**Background**

People in small flats want to use an empty room corner for plants, books and ornaments. Many of them rent and move often, so a rack that arrives as a bag of parts, or can't be put away again, doesn't suit them. We need a freestanding corner ladder shelf: a rack with several open levels that stands in a 90° corner. We expect to sell 600 a year.

**Goals**

- At least four levels, with heavy things low and light things high.
- The lowest level takes a plant pot 250 mm across and things 300 mm tall. The highest takes an ornament 100 mm across. Every level between takes things 160 mm tall.
- Working loads are 8 kg on the lowest level, 6 kg on the next and 4 kg on each of the others, all at once. No level sags more than 3 mm.
- It arrives flat, in one piece. One person sets it up without tools and can make it flat again. Only the fixing to the walls may need tools and loose parts.

**Constraints**

- Height: 1,650 mm at most.
- Length along each wall: 550 mm at most.
- Thickness when flat: 90 mm at most, over everything that sticks out.
- Mass: 12 kg at most.
- It must be possible to tie it to both walls. Once tied, it must not come over when a child pulls at the top with 100 N.
- It lives in heated rooms, where the air is dry in winter and humid in summer. No level may jam or crack because of this.
- It stands on hard floors that are mopped wet. Nothing that water can spoil may touch the floor.

The designer's answer:

## What the loads ask

I design for a quarter more than the working loads: 100 N on the lowest shelf, 75 N on the second and 50 N on each of three more, 325 N in all. Three cases matter:

- An even load on every shelf.
- A shelf's whole load at the middle of its free front edge, which tries to lift its rear corner.
- A 100 N pull at the top, toward the room.

The rails are hardly stressed. With 100 N at the middle of the longest, 25 x 50 mm and 319 mm between shoulders, the stress is (100 × 319 / 4) / (25 × 50² / 6) = 0.8 MPa, against 30 MPa for a D30 hardwood. Joints, hinges and stability decide the design.

## Going flat without loose parts

Two ladder frames stand along the walls and are hinged together at the corner. Each shelf is hinged to the left frame and rests on the right one. To flatten the rack, the user lays it on its left frame, turns back the shelves' catches, turns the shelves up against that frame and closes the right frame over them.

| Choice | Option | Result |
|---|---|---|
| Going flat | Bolted kit | Needs tools and arrives in pieces |
| | Hinged frames, loose shelves | Five loose parts |
| | **Hinged frames, hinged shelves** | One piece, no tools |
| Front legs | Upright | The twelve rails grow by 1.8 m in all: 1.8 m × 12.5 cm² × 0.7 kg/dm³ = 1.6 kg, so 12.3 kg |
| | **Leaning 10°** | 10.7 kg |
| Right-hand support | Ledge along the whole rail | When flat, it meets the raised shelf below: 15 + 16 = 31 mm in a 17.8 mm gap |
| | **Short cleat near the shelf's tip** | Passes beside that shelf |

Upright legs would gain area on the top shelf only, because folding limits the other four. A raised shelf must pass the one above, so its radius must be less than the clear gap over it. Gaps of 360, 300, 240 and 200 mm allow radii of 355, 290, 235 and 190 mm, with about 5 mm to spare at the tightest. Swelling could leave only 1 mm of that over the lowest shelf, and as little between the raised fourth shelf and the top cleat, 2.9 mm apart when flat. If they touch in the humidity test, those radii must shrink. The top shelf's radius is 155 mm. Since the shelves shrink upward, the legs can lean with them.

## Making room between the frames

The folded shelves need a 16 mm space. A corner post, glued to the left upright, stands 18 mm in front of the left frame and carries the right frame's hinges. The hinge pins sit 0.2 mm behind the right frame's inner face, so the closed frames are 17.8 mm apart. That holds the 16 mm shelves and the 15 mm cleats. The flat rack is 25 + 17.8 + 25 = 68 mm thick, or 78 mm over the strap screws.

## Holding 90° without a catch

The three corner hinges are let in 2.5 mm on each side. Wood meets wood when the frames are square, and the right frame can't open further.

A 4 mm pin on each cleat enters a slot under its shelf and keeps the frame from closing. It has 0.5 mm of play each way. At the lowest shelf, 302 mm from the hinge pin, that is 0.1°.

## Keeping the shelves down

A loose shelf could be lifted while the rack stands, and would fall back onto its cleat and any fingers there. So each right rail has a catch on top: a brass turn button that reaches 30 mm from its screw. The shelf's edge is 15.5 mm from the screw, so the button covers 14.5 mm of the shelf when turned across it.

A 1 mm boss lifts the button clear of a swollen shelf. Whether it clears a warped one too is for the humidity test. The cleat's pin stands 6 mm into its slot and can't come out in that 1 mm. Turned back along the rail, as the model shows it, the button stays within the frame's thickness and lets the rack fold.

## Letting the shelves swell

The grain of each shelf runs parallel to the left frame. Its hinges lie on one line along the grain, where wood barely moves, and their screws enter a long-grain edge. Movement across the grain slides over the cleat. I estimate 4 mm a year for the lowest shelf; the slot gives its pin 4 mm each way.

## Pieces and how to make them

At 600 a year no special tooling pays, so the wood is sawn, routed and drilled in jigs. Acacia is hard, so small screws should hold in the edge of a 16 mm shelf, but the load test must show it. All wood is lacquered.

| Piece | Material and size, mm | Process | What it asks of the shape |
|---|---|---|---|
| Left and right upright | Acacia, 62.5 x 25 and 32 x 25 | Saw, rout, drill | Round-ended mortises, 8 x 30 and 26 deep |
| Corner post | Acacia, 43 x 25 | Saw, rout, drill | Straight rebate, open hinge recesses |
| 2 legs | Acacia, 40 x 25 | Mitre, rout | Parallel mortises, square to the edge |
| 12 rails | Acacia, 50 x 25 | Saw, tenon; drill all but the two top rails | One section, one tenon size |
| 5 shelves | Edge-glued acacia, 16 thick | Rout, drill | True arcs, edges eased 2 mm |
| 5 cleats | Acacia, 18 x 15 x 70 | Saw, drill | Holes well away from the ends |

The leg's mortises are parallel, so it goes onto all six tenons in one move. The top tenons sit 6 mm below the rails' middles, which leaves 16 mm of wood over the uprights' top mortises.

**Bought parts:**

- Twelve brass butt hinges, 65 mm long. Eight have two 11 mm leaves. Four have a 22 mm and an 11 mm leaf: three for the corner and one for the top shelf, whose 114 mm rail has no room for two.
- 72 hinge screws, 3 x 20, and ten cleat screws, 3.5 x 35.
- Five brass pins, 4 x 18.
- Five brass turn buttons, 38 x 16 x 3, with a screw each, 3.5 x 25.
- Two nylon wall straps with their screws.
- Four rubber floor pads, 5 mm high.

## Order of assembly

1. Glue six rails into each upright, then press the leg onto their front tenons.
2. Glue the corner post to the left upright. Lacquer the frames, then add pads and straps.
3. Screw the cleats to the right frame and press in their pins. Screw on the turn buttons, so tight that they turn stiffly by hand.
4. Screw the corner hinges to the right upright, then to the corner post.
5. Screw the open hinges to the loose shelves, then to the left rails.
6. Fold the rack and pack it.

## Keeping it upright

A strap hangs behind each upright, 1,410 mm up. Its free eye swings into the frame's top opening and is screwed to the wall there. The eyes are 80 mm apart, so the uprights can come at most 80 mm off each wall, or 113 mm toward the room, before the straps are taut. That is a lean of 113 / 1,410, or just under 5°. I estimate up to 260 N in one strap under the 100 N pull.

## Check against the brief

| Target | Verdict |
|---|---|
| At least four levels | Met: five |
| Height up to 1,650 mm | Met: 1,480 mm |
| Up to 550 mm along each wall | Met: 457.5 mm over the strap screws |
| Flat, up to 90 mm thick | Met: 78 mm |
| Mass up to 12 kg | Met: 10.7 kg (14.5 dm³ of wood at 0.7 kg/dm³, plus about 0.55 kg of fittings); wood above 0.79 kg/dm³ would miss, so its density must be checked |
| 250 mm pot low, 100 mm ornament high | Met: the flat tops take 290 and 124 mm |
| Things 300 mm tall low, 160 mm between | Met: 342 mm, and 182 mm at the tightest, under the cleats |
| 8, 6 and 4 kg loads | To be tested, at 100, 75 and 50 N |
| Sag up to 3 mm | To be tested; estimate 1.3 mm on the lowest shelf at 100 N |
| One piece, no tools | Met; only the wall fixing needs them. Whether one person manages alone is to be tried |
| Can be tied to both walls | Met: a strap behind each upright |
| 100 N pull when tied | To be tested, in hollow walls too: the 6 x 30 plugs may not hold 260 N there, and would then need replacing |
| Dry and humid air | To be tested through a full swing of humidity |
| Wet floors | Met: all wood is 5 mm clear |

These weak spots remain:

- **Untied, it tips easily.** When empty, a pull of about 14 N at the top shelf starts it. It must stand in a corner and be tied. The brief calls it freestanding, so the client must still be asked whether tying may be a condition of use.
- **The front edges overhang their supports.** With a shelf's whole load there, I estimate up to 85 N on one hinge screw. The top shelf, on its single hinge, needs the closest test.
- **Folding is done lying down.** When the rack stands, a raised shelf falls back unless it is held. The lowest weighs 1.1 kg and can crush a child's fingers on its cleat, so the catches must be turned across the shelves before the rack is stood up, and stay there until it lies down again. It arrives with them turned back, and nothing stops a user from forgetting them. That stays open until they close by themselves, which the model doesn't have yet. Only their stiffness keeps a child from turning them. Whether that is enough, and whether they hold a 100 N lift at a shelf's tip, has to be tested before release.
- **Folded, it won't stand on end safely.** It tips at about 2°, so it is stored lying or leaning. Leaning, it can still be pulled over onto a child, so there it must be tied to the wall too, by its left strap. Whether one strap holds the folded rack has to be tested before release.

design.py (build123d, millimetres) builds the pieces and their assembly, and ends with product, the parts list, where each made piece names the folder of its shop programs. Its other words: bodies: what moves as one, the first standing still; joins: how the copies of a body hold; joints: a tree, each at 0 in the pose drawn; after: joints that move first; holds_by: the pair that keeps a setting, or hand, or load; stops: copies that meet at the end of a range; order: each copy with the way it comes from, and how far; show: about six seconds of the product at work; carries: the load of its use; yearly: how many are made in a year; spec: the ratings, loads, sizes and flows of such a product.

FILE: design.py
"""Folding corner ladder shelf: two glued acacia frames, hinged at the corner, carry five quarter-round shelves.

Each shelf is hinged to the left frame and drops onto a cleat on the right one, where a pin locks the frames square.
To fold it, it is laid on its left frame: the shelves are turned flat, and the right frame closes over them like a book.

The origin is on the floor under the inner corner. The left frame runs along -x, the right one along -y.
Places along a frame count from the inner corner; tiers count from 1 at the bottom.
"""

from math import cos, radians, sin, tan

from build123d import *


# Frames
HEIGHT = 1480
FRAME_WIDTH = 440  # left frame at the floor; with the corner post each side is 452.5, and the feet are 640 apart
THICK = 25
UPRIGHT_WIDTH = 50  # beyond the inner corner
POST_REACH = 18  # of the corner post before the left frame: the room in which the folded shelves lie
LEG_WIDTH = 40
RAIL_HEIGHT = 50
LEAN = 10
EASE = 1  # long edges of the planed stock
REBATE = THICK / 2  # houses the left upright in the corner post
MORTISE_WIDTH, MORTISE_LENGTH, MORTISE_DEPTH = 8, 30, 26
TENON_LENGTH = 25
TOP_SET_DOWN = 6  # keeps the top mortises away from the ends of legs and uprights
GLUE_PLAY, END_PLAY = 0.2, 0.5  # across and along a mortise, so that six tenons enter at once

# Shelves: panels of edge-glued boards under 100 wide, each drawn as one solid
SHELF_THICK, SHELF_EASE = 16, 2
SHELF_RADIUS = {1: 355, 2: 290, 3: 235, 4: 190, 5: 155}
SHELF_PLAY = 3  # to the right frame, so that a rising shelf passes the corner hinges
LOWEST_TOP = 130
GAPS = (360, 300, 240, 200)  # clear, from the bottom up
SHELF_LOAD = {1: 100, 2: 75, 3: 50, 4: 50, 5: 50}  # newtons

# Cleats under the shelves' right edges
CLEAT_HEIGHT, CLEAT_THICK = 18, 15
CLEAT_LENGTH = 70  # folded, it clears the raised shelf below
CLEAT_SETBACK = 5  # from the shelf's tip
CLEAT_HOLES = (-18, 18)
CLEAT_SCREW = 3.5
CLEAT_SCREW_LENGTH, CLEAT_CLEAR, CLEAT_PILOT, CLEAT_PILOT_DEPTH = 35, 3.8, 2.5, 21

# A pin on each cleat stands in a slot under the shelf; the slot lets the shelf swell across its grain
PIN, PIN_LENGTH, PIN_HOLE, PIN_DEPTH = 4, 18, 3.9, 12
PIN_AT = 9.5  # from the rail
SLOT_WIDTH, SLOT_LENGTH, SLOT_DEPTH = 5, 12, 7

# Catches: turn buttons on the right rails, drawn turned back for folding; in use they lie across the shelves' edges
CATCH_LENGTH, CATCH_WIDTH, CATCH_THICK = 38, 16, 3
CATCH_BOSS, CATCH_BOSS_HEIGHT = 14, 1  # lifts the button clear of a swollen shelf
CATCH_SCREW_LENGTH, CATCH_PILOT_DEPTH = 25, 22  # as thick as the cleat screws

# Brass butt hinges; a leaf's width counts from the hinge pin, and every moving leaf is narrow
HINGE_LENGTH, WIDE_LEAF = 65, 22
HINGE_HOLES, HINGE_HOLE_EDGE = (-24, 0, 24), 5
NARROW_LEAF, LEAF_THICK = 11, 1.5
KNUCKLE, KNUCKLES, KNUCKLE_PLAY, HINGE_PIN = 5, 5, 0.1, 2.5
HINGE_SCREW = 3
HINGE_SCREW_LENGTH, HINGE_CLEAR, HINGE_PILOT, HINGE_PILOT_DEPTH = 20, 3.2, 2.1, 19.5
REAR_HINGE_AT = 85
FRONT_HINGE_SETBACK = 35  # from a shelf's tip
CORNER_HINGES, CORNER_HINGE_FIRST, CORNER_HINGE_PITCH = 3, 55, 655
CORNER_PIN_INSET = 0.2  # behind the right frame's inner face
RECESS_LENGTH = HINGE_LENGTH + 0.5
SWING = 90  # of the shelves and the right frame

# Anti-tip straps behind the uprights; in use each free eye is screwed to its wall through the frame's top opening.
STRAP_LENGTH, STRAP_WIDTH, STRAP_THICK = 100, 15, 1.5
STRAP_EYE, STRAP_SPAN, STRAP_Z = 4.5, 80, 1410
STRAP_SCREW, STRAP_SCREW_LENGTH, STRAP_HEAD, STRAP_HEAD_HEIGHT = 4.2, 19, 8, 3.5
STRAP_PILOT, STRAP_PILOT_DEPTH = 3, 19

# Self-adhesive floor pads
PAD_HEIGHT = 5
PAD, PAD_SOLE = 22, 18.5

# Places that follow from the sizes
COS, SIN, TAN = (f(radians(LEAN)) for f in (cos, sin, tan))
TIERS = list(SHELF_RADIUS)
TOP_TIER, TOP_RAIL = len(TIERS), len(TIERS) + 1
SHELF_TOP = {n: LOWEST_TOP + sum(gap + SHELF_THICK for gap in GAPS[:n - 1]) for n in TIERS}
RAIL_MIDDLE = {n: top - RAIL_HEIGHT / 2 for n, top in {**SHELF_TOP, TOP_RAIL: HEIGHT}.items()}
SET_DOWN = {n: TOP_SET_DOWN if n == TOP_RAIL else 0 for n in RAIL_MIDDLE}
MORTISE_Z = [z - SET_DOWN[n] for n, z in RAIL_MIDDLE.items()]
TOE = FRAME_WIDTH - REBATE
HEEL = TOE - LEG_WIDTH / COS
LEG_LENGTH = (HEIGHT - PAD_HEIGHT) / COS
LEG_MORTISES = [(z - PAD_HEIGHT) / COS for z in MORTISE_Z]
RAIL_LENGTH = {n: HEEL - (z - PAD_HEIGHT) * TAN - UPRIGHT_WIDTH for n, z in RAIL_MIDDLE.items()}
UPRIGHT_MIDDLE = (POST_REACH + UPRIGHT_WIDTH) / 2
PADS_AT = (UPRIGHT_MIDDLE, (HEEL + TOE) / 2)
CLEAT_AT = {n: KNUCKLE + r - CLEAT_SETBACK - CLEAT_LENGTH / 2 for n, r in SHELF_RADIUS.items()}
CLEAT_Z = RAIL_HEIGHT / 2 - SHELF_THICK - CLEAT_HEIGHT / 2  # above a rail's middle
CATCH_AT = {n: Pos(CLEAT_AT[n] - UPRIGHT_WIDTH, 0, RAIL_HEIGHT / 2) * Rot(Z=180) for n in TIERS}  # on a rail
CORNER_HINGE_Z = [CORNER_HINGE_FIRST + k * CORNER_HINGE_PITCH for k in range(CORNER_HINGES)]

# The top shelf has room for one hinge, of the corner's kind; the others hang on two narrow ones
HINGES_AT = {n: [REAR_HINGE_AT] if n == TOP_TIER else [REAR_HINGE_AT, SHELF_PLAY + r - FRONT_HINGE_SETBACK]
             for n, r in SHELF_RADIUS.items()}
RAIL_LEAF = {n: WIDE_LEAF if n == TOP_TIER else NARROW_LEAF for n in TIERS}

# These turn a hole's mouth, or a screw's head, toward +x, -x, +y and -y
PLUS_X, MINUS_X, PLUS_Y, MINUS_Y = Rot(Y=90), Rot(Y=-90), Rot(X=-90), Rot(X=90)
FACING = Rot(Z=180)  # from one leaf of a shut hinge to the other
PIN_SEAT = Pos(CLEAT_HEIGHT / 2, 0, PIN_AT) * PLUS_X  # in a cleat's upper face
LEFT_STRAP = Pos(UPRIGHT_MIDDLE, -THICK / 2, STRAP_Z) * MINUS_Y * Rot(Z=-90)  # on each upright's wall side
RIGHT_STRAP = Pos(UPRIGHT_MIDDLE, THICK / 2, STRAP_Z) * PLUS_Y * Rot(Z=90)


def leaf_holes(leaves, width):
    """Where the screws of these leaves enter the wood."""
    return [leaf * Pos(x, KNUCKLE / 2, HINGE_HOLE_EDGE - width) * MINUS_Y for leaf in leaves for x in HINGE_HOLES]


def rail_pilots(tier):
    y, z = (THICK + KNUCKLE) / 2, (RAIL_HEIGHT - KNUCKLE) / 2
    return leaf_holes([Pos(at - UPRIGHT_WIDTH, y, z) * FACING for at in HINGES_AT[tier]], RAIL_LEAF[tier])


def shelf_hinges(tier):
    """Along a shelf's left edge, with their knuckles flush with its top."""
    return [Pos(SHELF_PLAY - at, KNUCKLE / 2, -KNUCKLE / 2) for at in HINGES_AT[tier]]


def corner_hinges():
    """In the right frame, between the corner post and the right upright."""
    return [Pos(POST_REACH, CORNER_PIN_INSET - THICK / 2, z) * Rot(Z=90) * MINUS_X for z in CORNER_HINGE_Z]


def moving_holes(hinges):
    return leaf_holes([hinge * FACING for hinge in hinges], NARROW_LEAF)


def cleat_pilots(tier):
    return [Pos(CLEAT_AT[tier] - UPRIGHT_WIDTH + x, -THICK / 2, CLEAT_Z) * MINUS_Y for x in CLEAT_HOLES]


def tenon_form(length, play=0, end_play=0):
    """The round-ended form of a tenon or a mortise, along +x."""
    with BuildPart() as form:
        with BuildSketch(Plane.YZ):
            SlotOverall(MORTISE_LENGTH - end_play, MORTISE_WIDTH - play, rotation=90)
        extrude(amount=length)
    return form.part


def hinge_recesses():
    """The corner hinges are let in by half on each side, so that wood meets wood when the frames stand square."""
    with BuildPart() as recesses:
        with Locations([(POST_REACH, 0, z) for z in CORNER_HINGE_Z]):
            Box(KNUCKLE, 2 * THICK, RECESS_LENGTH)
    return recesses.part


def planed_post(rear, front):
    """Upright stock between two places along a frame."""
    with BuildPart() as post:
        with BuildSketch(Plane(origin=(front, 0, PAD_HEIGHT))):
            RectangleRounded(front - rear, THICK, EASE, align=(Align.MAX, Align.CENTER))
        extrude(amount=HEIGHT - PAD_HEIGHT)
    return post.part


def mortised_upright(rear, strap):
    """With six mortises in its front edge, and the pilot for its strap."""
    with BuildPart() as upright:
        add(planed_post(rear, UPRIGHT_WIDTH))
        with Locations([(UPRIGHT_WIDTH - MORTISE_DEPTH, 0, z) for z in MORTISE_Z]):
            add(tenon_form(MORTISE_DEPTH), mode=Mode.SUBTRACT)
        with Locations(strap):
            Hole(STRAP_PILOT / 2, STRAP_PILOT_DEPTH)
    return upright.part


def make_left_upright():
    return mortised_upright(-REBATE, LEFT_STRAP)


def make_right_upright():
    with BuildPart() as upright:
        add(mortised_upright(POST_REACH, RIGHT_STRAP))
        add(hinge_recesses(), mode=Mode.SUBTRACT)
        with Locations(moving_holes(corner_hinges())):
            Hole(HINGE_PILOT / 2, HINGE_PILOT_DEPTH)
    return upright.part


def make_corner_post():
    """Glued to the left upright, it stands in line with the right frame."""
    with BuildPart() as post:
        add(planed_post(-THICK, POST_REACH))
        with BuildSketch(Plane(origin=(-THICK, -THICK / 2, 0))):
            Rectangle(THICK, REBATE, align=Align.MIN)
        extrude(amount=HEIGHT, mode=Mode.SUBTRACT)
        add(hinge_recesses(), mode=Mode.SUBTRACT)
        with Locations(leaf_holes(corner_hinges(), WIDE_LEAF)):
            Hole(HINGE_PILOT / 2, HINGE_PILOT_DEPTH)
    return post.part


def make_leg():
    """Along z from its heel; both ends are cut to lie level, the mortises are square to its edge."""
    with BuildPart() as leg:
        with BuildSketch(Plane.XZ):
            drop = LEG_WIDTH * TAN
            Polygon((0, 0), (LEG_WIDTH, -drop), (LEG_WIDTH, LEG_LENGTH - drop), (0, LEG_LENGTH), align=None)
        extrude(amount=THICK / 2, both=True)
        fillet(leg.edges().filter_by(Axis.Z), EASE)
        with Locations([(0, 0, z) for z in LEG_MORTISES]):
            add(tenon_form(MORTISE_DEPTH), mode=Mode.SUBTRACT)
    return leg.part


def tenoned_rail(tier):
    """Along x from the rear shoulder; the front shoulder and its tenon lean with the leg."""
    length, down = RAIL_LENGTH[tier], SET_DOWN[tier]
    with BuildPart() as rail:
        with BuildSketch(Plane.YZ):
            RectangleRounded(THICK, RAIL_HEIGHT, EASE)
        extrude(amount=length + TENON_LENGTH)
        split(bisect_by=Plane((length, 0, 0), z_dir=(COS, 0, SIN)), keep=Keep.BOTTOM)
        with Locations(Pos(Z=-down) * Rot(Z=180), Pos(length + down * TAN, 0, -down) * Rot(Y=-LEAN)):
            add(tenon_form(TENON_LENGTH, GLUE_PLAY, END_PLAY))
    return rail.part


def make_top_rail():
    return tenoned_rail(TOP_RAIL)


def make_left_rail(tier):
    with BuildPart() as rail:
        add(tenoned_rail(tier))
        with Locations(rail_pilots(tier)):
            Hole(HINGE_PILOT / 2, HINGE_PILOT_DEPTH)
    return rail.part


def make_right_rail(tier):
    with BuildPart() as rail:
        add(tenoned_rail(tier))
        with Locations(cleat_pilots(tier)):
            Hole(CLEAT_PILOT / 2, CLEAT_PILOT_DEPTH)
        with Locations(CATCH_AT[tier]):
            Hole(CLEAT_PILOT / 2, CATCH_PILOT_DEPTH)
    return rail.part


def make_shelf(tier):
    """A quarter round of edge-glued boards, grain along x, with its top at z = 0."""
    radius = SHELF_RADIUS[tier]
    with BuildPart() as shelf:
        with BuildSketch():
            Circle(radius)
            Rectangle(radius, radius, align=Align.MAX, mode=Mode.INTERSECT)
        extrude(amount=-SHELF_THICK)
        fillet(shelf.edges().filter_by(Plane.XY), SHELF_EASE)
        with Locations(moving_holes(shelf_hinges(tier))):
            Hole(HINGE_PILOT / 2, HINGE_PILOT_DEPTH)
        with BuildSketch(Plane(origin=(SHELF_PLAY - PIN_AT, KNUCKLE - CLEAT_AT[tier], -SHELF_THICK))):
            SlotOverall(SLOT_LENGTH, SLOT_WIDTH, rotation=90)
        extrude(amount=SLOT_DEPTH, mode=Mode.SUBTRACT)
    return shelf.part


def make_cleat():
    """Along y, with the face that lies on the rail at z = 0 and the one under the shelf toward +x."""
    with BuildPart() as cleat:
        with BuildSketch(Plane.XZ):
            RectangleRounded(CLEAT_HEIGHT, CLEAT_THICK, EASE, align=(Align.CENTER, Align.MIN))
        extrude(amount=CLEAT_LENGTH / 2, both=True)
        with Locations([(0, y, CLEAT_THICK) for y in CLEAT_HOLES]):
            CounterSinkHole(CLEAT_CLEAR / 2, CLEAT_SCREW, counter_sink_angle=90)
        with Locations(PIN_SEAT):
            Hole(PIN_HOLE / 2, PIN_DEPTH)
    return cleat.part


def make_catch():
    """A turn button, along x from its screw, with the boss that lies on the rail at z = 0."""
    with BuildPart() as catch:
        Cylinder(CATCH_BOSS / 2, CATCH_BOSS_HEIGHT, align=(Align.CENTER, Align.CENTER, Align.MIN))
        with BuildSketch(Plane(origin=((CATCH_LENGTH - CATCH_WIDTH) / 2, 0, CATCH_BOSS_HEIGHT))):
            SlotOverall(CATCH_LENGTH, CATCH_WIDTH)
        extrude(amount=CATCH_THICK)
        with Locations((0, 0, CATCH_BOSS_HEIGHT + CATCH_THICK)):
            CounterSinkHole(CLEAT_CLEAR / 2, CLEAT_SCREW, counter_sink_angle=90)
    return catch.part


def make_cleat_pin():
    """Its domed end leads it into the slot."""
    with BuildPart() as pin:
        with BuildSketch(Plane.XY.offset(-PIN_DEPTH)):
            Circle(PIN / 2)
        extrude(amount=PIN_LENGTH - PIN / 2)
        with Locations((0, 0, PIN_LENGTH - PIN_DEPTH - PIN / 2)):
            Sphere(PIN / 2)
    return pin.part


def make_leaf(width, fixed):
    """It hangs from the x axis with its back toward +y. The fixed leaf has the outer knuckles and the pin."""
    pitch = HINGE_LENGTH / KNUCKLES
    with BuildPart() as leaf:
        with BuildSketch(Plane.YZ):
            Circle(KNUCKLE / 2)
            with Locations((KNUCKLE / 2, 0)):
                Rectangle(LEAF_THICK, width, align=Align.MAX)
        extrude(amount=HINGE_LENGTH / 2, both=True)
        with Locations([((k - KNUCKLES // 2) * pitch, 0, 0) for k in range(1 if fixed else 0, KNUCKLES, 2)]):
            Box(pitch + KNUCKLE_PLAY, 2 * KNUCKLE, KNUCKLE + 2 * KNUCKLE_PLAY, mode=Mode.SUBTRACT)
        with BuildSketch(Plane.YZ):
            Circle((HINGE_PIN - KNUCKLE_PLAY if fixed else HINGE_PIN) / 2)
        extrude(amount=HINGE_LENGTH / 2, both=True, mode=Mode.ADD if fixed else Mode.SUBTRACT)
        with Locations(leaf_holes([Pos(Y=-LEAF_THICK)], width)):
            CounterSinkHole(HINGE_CLEAR / 2, HINGE_SCREW, counter_sink_angle=90)
    return leaf.part


def make_wood_screw(d, length):
    """A countersunk wood screw: a 90 degree head two diameters across, and a pointed tip."""
    with BuildPart() as screw:
        with BuildSketch(Plane.XZ):
            Polygon((0, 0), (0, -length), (d / 2, 1.2 * d - length), (d / 2, -d / 2), (d, 0), align=None)
        revolve(axis=Axis.Z)
    return screw.part


def make_wall_strap():
    """Along x from the eye that is screwed to the upright."""
    with BuildPart() as strap:
        with BuildSketch(Plane(origin=(STRAP_SPAN / 2, 0, 0))):
            SlotOverall(STRAP_LENGTH, STRAP_WIDTH)
        extrude(amount=STRAP_THICK)
        with Locations((0, 0), (STRAP_SPAN, 0)):
            Hole(STRAP_EYE / 2)
    return strap.part


def make_strap_screw():
    with BuildPart() as screw:
        Cylinder(STRAP_HEAD / 2, STRAP_HEAD_HEIGHT, align=(Align.CENTER, Align.CENTER, Align.MIN))
        fillet(screw.edges().sort_by(Axis.Z)[-1], STRAP_HEAD_HEIGHT / 2)
        Cylinder(STRAP_SCREW / 2, STRAP_SCREW_LENGTH, align=(Align.CENTER, Align.CENTER, Align.MAX))
    return screw.part


def make_floor_pad():
    with BuildPart() as pad:
        Cone(PAD_SOLE / 2, PAD / 2, PAD_HEIGHT, align=(Align.CENTER, Align.CENTER, Align.MAX))
    return pad.part


if __name__ == "__main__":
    leg, top_rail, cleat, pin = make_leg(), make_top_rail(), make_cleat(), make_cleat_pin()
    strap, strap_screw, pad = make_wall_strap(), make_strap_screw(), make_floor_pad()
    narrow_leaf, wide_leaf = make_leaf(NARROW_LEAF, fixed=True), make_leaf(WIDE_LEAF, fixed=True)
    moving_leaf = make_leaf(NARROW_LEAF, fixed=False)
    cleat_screw = make_wood_screw(CLEAT_SCREW, CLEAT_SCREW_LENGTH)
    catch, catch_screw = make_catch(), make_wood_screw(CLEAT_SCREW, CATCH_SCREW_LENGTH)
    hinge_screw = make_wood_screw(HINGE_SCREW, HINGE_SCREW_LENGTH)

    frames = left, right = Pos(Y=THICK / 2) * Rot(Z=180), Pos(X=THICK / 2) * Rot(Z=-90)
    rail_at = {n: Pos(UPRIGHT_WIDTH, 0, z) for n, z in RAIL_MIDDLE.items()}
    shelf_at = {n: Pos(-SHELF_PLAY, -KNUCKLE, z) for n, z in SHELF_TOP.items()}
    cleats_at = [Pos(0, -CLEAT_AT[n], RAIL_MIDDLE[n] + CLEAT_Z) * MINUS_X for n in TIERS]
    catches_at = [right * rail_at[n] * CATCH_AT[n] for n in TIERS]
    straps_at = [left * LEFT_STRAP, right * RIGHT_STRAP]
    *narrow, top_hinge = [shelf_at[n] * at for n in TIERS for at in shelf_hinges(n)]
    wide = [top_hinge, *(right * at for at in corner_hinges())]
    hinge_holes = leaf_holes(narrow, NARROW_LEAF) + leaf_holes(wide, WIDE_LEAF) + moving_holes(narrow + wide)

    assembly = Compound(children=[
        left * make_left_upright(),  # Left upright-1
        right * make_corner_post(),  # Corner post-1
        right * make_right_upright(),  # Right upright-1
        *[frame * Pos(HEEL, 0, PAD_HEIGHT) * Rot(Y=-LEAN) * leg for frame in frames],  # Leg
        *[frame * rail_at[TOP_RAIL] * top_rail for frame in frames],  # Top rail
        left * rail_at[1] * make_left_rail(1),  # Left rail 1-1
        left * rail_at[2] * make_left_rail(2),  # Left rail 2-1
        left * rail_at[3] * make_left_rail(3),  # Left rail 3-1
        left * rail_at[4] * make_left_rail(4),  # Left rail 4-1
        left * rail_at[5] * make_left_rail(5),  # Left rail 5-1
        right * rail_at[1] * make_right_rail(1),  # Right rail 1-1
        right * rail_at[2] * make_right_rail(2),  # Right rail 2-1
        right * rail_at[3] * make_right_rail(3),  # Right rail 3-1
        right * rail_at[4] * make_right_rail(4),  # Right rail 4-1
        right * rail_at[5] * make_right_rail(5),  # Right rail 5-1
        shelf_at[1] * make_shelf(1),  # Shelf 1-1
        shelf_at[2] * make_shelf(2),  # Shelf 2-1
        shelf_at[3] * make_shelf(3),  # Shelf 3-1
        shelf_at[4] * make_shelf(4),  # Shelf 4-1
        shelf_at[5] * make_shelf(5),  # Shelf 5-1
        *[at * cleat for at in cleats_at],  # Cleat
        *[at * PIN_SEAT * pin for at in cleats_at],  # Cleat pin
        *[at * Pos(0, y, CLEAT_THICK) * cleat_screw for at in cleats_at for y in CLEAT_HOLES],  # Cleat screw
        *[at * catch for at in catches_at],  # Shelf catch
        *[at * Pos(Z=CATCH_BOSS_HEIGHT + CATCH_THICK) * catch_screw for at in catches_at],  # Catch screw
        *[at * narrow_leaf for at in narrow],  # Narrow hinge fixed leaf
        *[at * FACING * moving_leaf for at in narrow],  # Narrow hinge moving leaf
        *[at * wide_leaf for at in wide],  # Wide hinge fixed leaf
        *[at * FACING * moving_leaf for at in wide],  # Wide hinge moving leaf
        *[at * Pos(Z=LEAF_THICK) * hinge_screw for at in hinge_holes],  # Hinge screw
        *[at * strap for at in straps_at],  # Wall strap
        *[at * Pos(Z=STRAP_THICK) * strap_screw for at in straps_at],  # Strap screw
        *[frame * Pos(at, 0, PAD_HEIGHT) * pad for frame in frames for at in PADS_AT],  # Floor pad
    ])


# The hinges by number: the shelves' from the bottom up, then the corner's
NARROW_HINGES = 2 * (TOP_TIER - 1)
OF_SHELF = {n: range(2 * n - 1, 2 * n - 1 + len(HINGES_AT[n])) for n in TIERS}
OF_SHELVES = range(1, 2 * TOP_TIER)
OF_CORNER = range(2 * TOP_TIER, 2 * TOP_TIER + CORNER_HINGES)


def copies(name, first, last):
    return [f"{name}-{k}" for k in range(first, last + 1)]


def leaves(side, hinges):
    return [f"Narrow hinge {side} leaf-{k}" if k <= NARROW_HINGES else f"Wide hinge {side} leaf-{k - NARROW_HINGES}"
            for k in hinges]

def screws(side, hinges):
    """Those of all the fixed leaves come first."""
    each, before = len(HINGE_HOLES), 0 if side == "fixed" else OF_CORNER[-1]
    return copies("Hinge screw", each * (before + hinges[0] - 1) + 1, each * (before + hinges[-1]))


def rails(side, k):
    return [f"{side} rail {n}-1" for n in TIERS] + [f"Top rail-{k}"]


def glued(side, k):
    """Each post of frame k is glued to the six rails, and has a pad stuck under it."""
    pads = {f"{side} upright-1": 2 * k - 1, f"Leg-{k}": 2 * k}
    return [[piece, post, "glue"] for post, n in pads.items() for piece in [*rails(side, k), f"Floor pad-{n}"]]


def put(names, way, travel=70):
    return {"put": names, "from": way, "travel": travel}


def glue_up(side, k, x, y):
    """The steps that build frame k, which runs from the corner along (x, y)."""
    return [{"put": [f"{side} upright-1"]},
            put(rails(side, k), [x, y, 0]),
            put([f"Leg-{k}"], [x * COS, y * COS, SIN]),
            put(copies("Floor pad", 2 * k - 1, 2 * k), [0, 0, -1])]


def hang(name, steps, hinges, way):
    """The open hinges are screwed to the loose shelves or right frame, and then to the left frame on the bench."""
    return [{"group": name, "steps": [
                *steps,
                put(leaves("fixed", hinges) + leaves("moving", hinges), [0, 1, 0]),
                put(screws("moving", hinges), [0, 1, 0])]},
            put([f"@{name}"], way),
            put(screws("fixed", hinges), [0, -1, 0])]


WOODEN = ["Left upright", "Corner post", "Right upright", "Leg", "Top rail", "Cleat",
          *[f"{kind} {n}" for kind in ("Left rail", "Right rail", "Shelf") for n in TIERS]]
RAISED = {f"lift {n}": SWING for n in TIERS}

product = {
    "name": "Corner ladder shelf",
    "yearly": 600,
    "pieces": {
        **{name: {"folder": name.lower().replace(" ", "_"), "material": "acacia", "finish": "acacia"} for name in WOODEN},
        **{f"{kind} hinge {side} leaf": {"bought": f"butt hinge {HINGE_LENGTH} x {LEAF_THICK}, leaves {width} and {NARROW_LEAF}",
                                         "material": "brass", "finish": "brass"}
           for kind, width in (("Narrow", NARROW_LEAF), ("Wide", WIDE_LEAF)) for side in ("fixed", "moving")},
        "Hinge screw": {"bought": f"WOOD {HINGE_SCREW}x{HINGE_SCREW_LENGTH}", "finish": "blackened steel"},
        "Cleat screw": {"bought": f"WOOD {CLEAT_SCREW}x{CLEAT_SCREW_LENGTH}", "finish": "blackened steel"},
        "Cleat pin": {"bought": f"knurled locating pin {PIN} x {PIN_LENGTH}, domed", "material": "brass", "finish": "brass"},
        "Shelf catch": {"bought": f"turn button {CATCH_LENGTH} x {CATCH_WIDTH} x {CATCH_THICK}, with {CATCH_BOSS_HEIGHT} mm boss",
                        "material": "brass", "finish": "brass"},
        "Catch screw": {"bought": f"WOOD {CLEAT_SCREW}x{CATCH_SCREW_LENGTH}", "finish": "blackened steel"},
        "Wall strap": {"bought": f"nylon anti-tip strap {STRAP_LENGTH} x {STRAP_WIDTH}, with wall screw 4 x 40 and plug 6 x 30",
                       "material": "PA6", "finish": "white plastic"},
        "Strap screw": {"bought": f"TAPPING {STRAP_SCREW}x{STRAP_SCREW_LENGTH}", "finish": "zinc steel"},
        "Floor pad": {"bought": f"FOOT {PAD}x{PAD_HEIGHT}", "finish": "black rubber"},
    },

    "bodies": {
        "left frame": [],
        "right frame": ["Right upright-1", "Leg-2", *rails("Right", 2), *copies("Cleat", 1, 5), *copies("Cleat pin", 1, 5),
                        *copies("Cleat screw", 1, 10), *copies("Shelf catch", 1, 5), *copies("Catch screw", 1, 5),
                        *copies("Floor pad", 3, 4), "Wall strap-2", "Strap screw-2",
                        *leaves("moving", OF_CORNER), *screws("moving", OF_CORNER)],
        **{f"shelf {n}": [f"Shelf {n}-1", *leaves("moving", OF_SHELF[n]), *screws("moving", OF_SHELF[n])] for n in TIERS},
    },
    "joins": [*glued("Left", 1), *glued("Right", 2), ["Corner post-1", "Left upright-1", "glue"],
              *[[f"Cleat pin-{n}", f"Cleat-{n}", "press"] for n in TIERS]],
    "joints": [
        *[{"name": f"lift {n}", "type": "hinge", "on": "left frame", "moves": f"shelf {n}", "axis": [-1, 0, 0],
           "at": [-REAR_HINGE_AT, -KNUCKLE / 2, SHELF_TOP[n] - KNUCKLE / 2], "range": [0, SWING], "holds_by": "hand"}
          for n in TIERS],
        {"name": "fold", "type": "hinge", "on": "left frame", "moves": "right frame", "axis": [0, 0, -1],
         "at": [CORNER_PIN_INSET, -POST_REACH, CORNER_HINGE_FIRST], "range": [0, SWING], "after": RAISED},
    ],
    "stops": [
        *[{"joint": f"lift {n}", "at": 0, "between": [f"Shelf {n}-1", f"Cleat-{n}"]} for n in TIERS],
        *[{"joint": f"lift {n}", "at": SWING, "between": [f"Shelf {n}-1", "Left upright-1"]} for n in TIERS],
        {"joint": "fold", "at": 0, "between": ["Right upright-1", "Corner post-1"]},
        {"joint": "fold", "at": SWING, "between": ["Leg-2", "Shelf 1-1"]},
    ],
    "order": [
        *glue_up("Left", 1, -1, 0),
        put(["Corner post-1"], [1, 0, 0]),
        put(["Wall strap-1"], [0, 1, 0]), put(["Strap screw-1"], [0, 1, 0]),
        *hang("right frame", [
            *glue_up("Right", 2, 0, -1),
            put(copies("Cleat", 1, 5), [-1, 0, 0]),
            put(copies("Cleat screw", 1, 10), [-1, 0, 0]),
            put(copies("Cleat pin", 1, 5), [0, 0, 1]),
            put(copies("Shelf catch", 1, 5), [0, 0, 1]),
            put(copies("Catch screw", 1, 5), [0, 0, 1]),
            put(["Wall strap-2"], [1, 0, 0]), put(["Strap screw-2"], [1, 0, 0])], OF_CORNER, [-1, 0, 0]),
        *hang("shelves", [{"put": [f"Shelf {n}-1" for n in TIERS]}], OF_SHELVES, [0, 0, 1]),
    ],
    "show": [{"move": RAISED, "seconds": 1.5}, {"move": {"fold": SWING}, "seconds": 1.5},
             {"move": {"fold": 0}, "seconds": 1.5}, {"move": dict.fromkeys(RAISED, 0), "seconds": 1.5}],
    "carries": [{"on": [f"Shelf {n}-1"], "newtons": newtons} for n, newtons in SHELF_LOAD.items()],
    "spec": {"size": [*[TOE + THICK + STRAP_THICK + STRAP_HEAD_HEIGHT] * 2, HEIGHT], "grams": 10700},
}
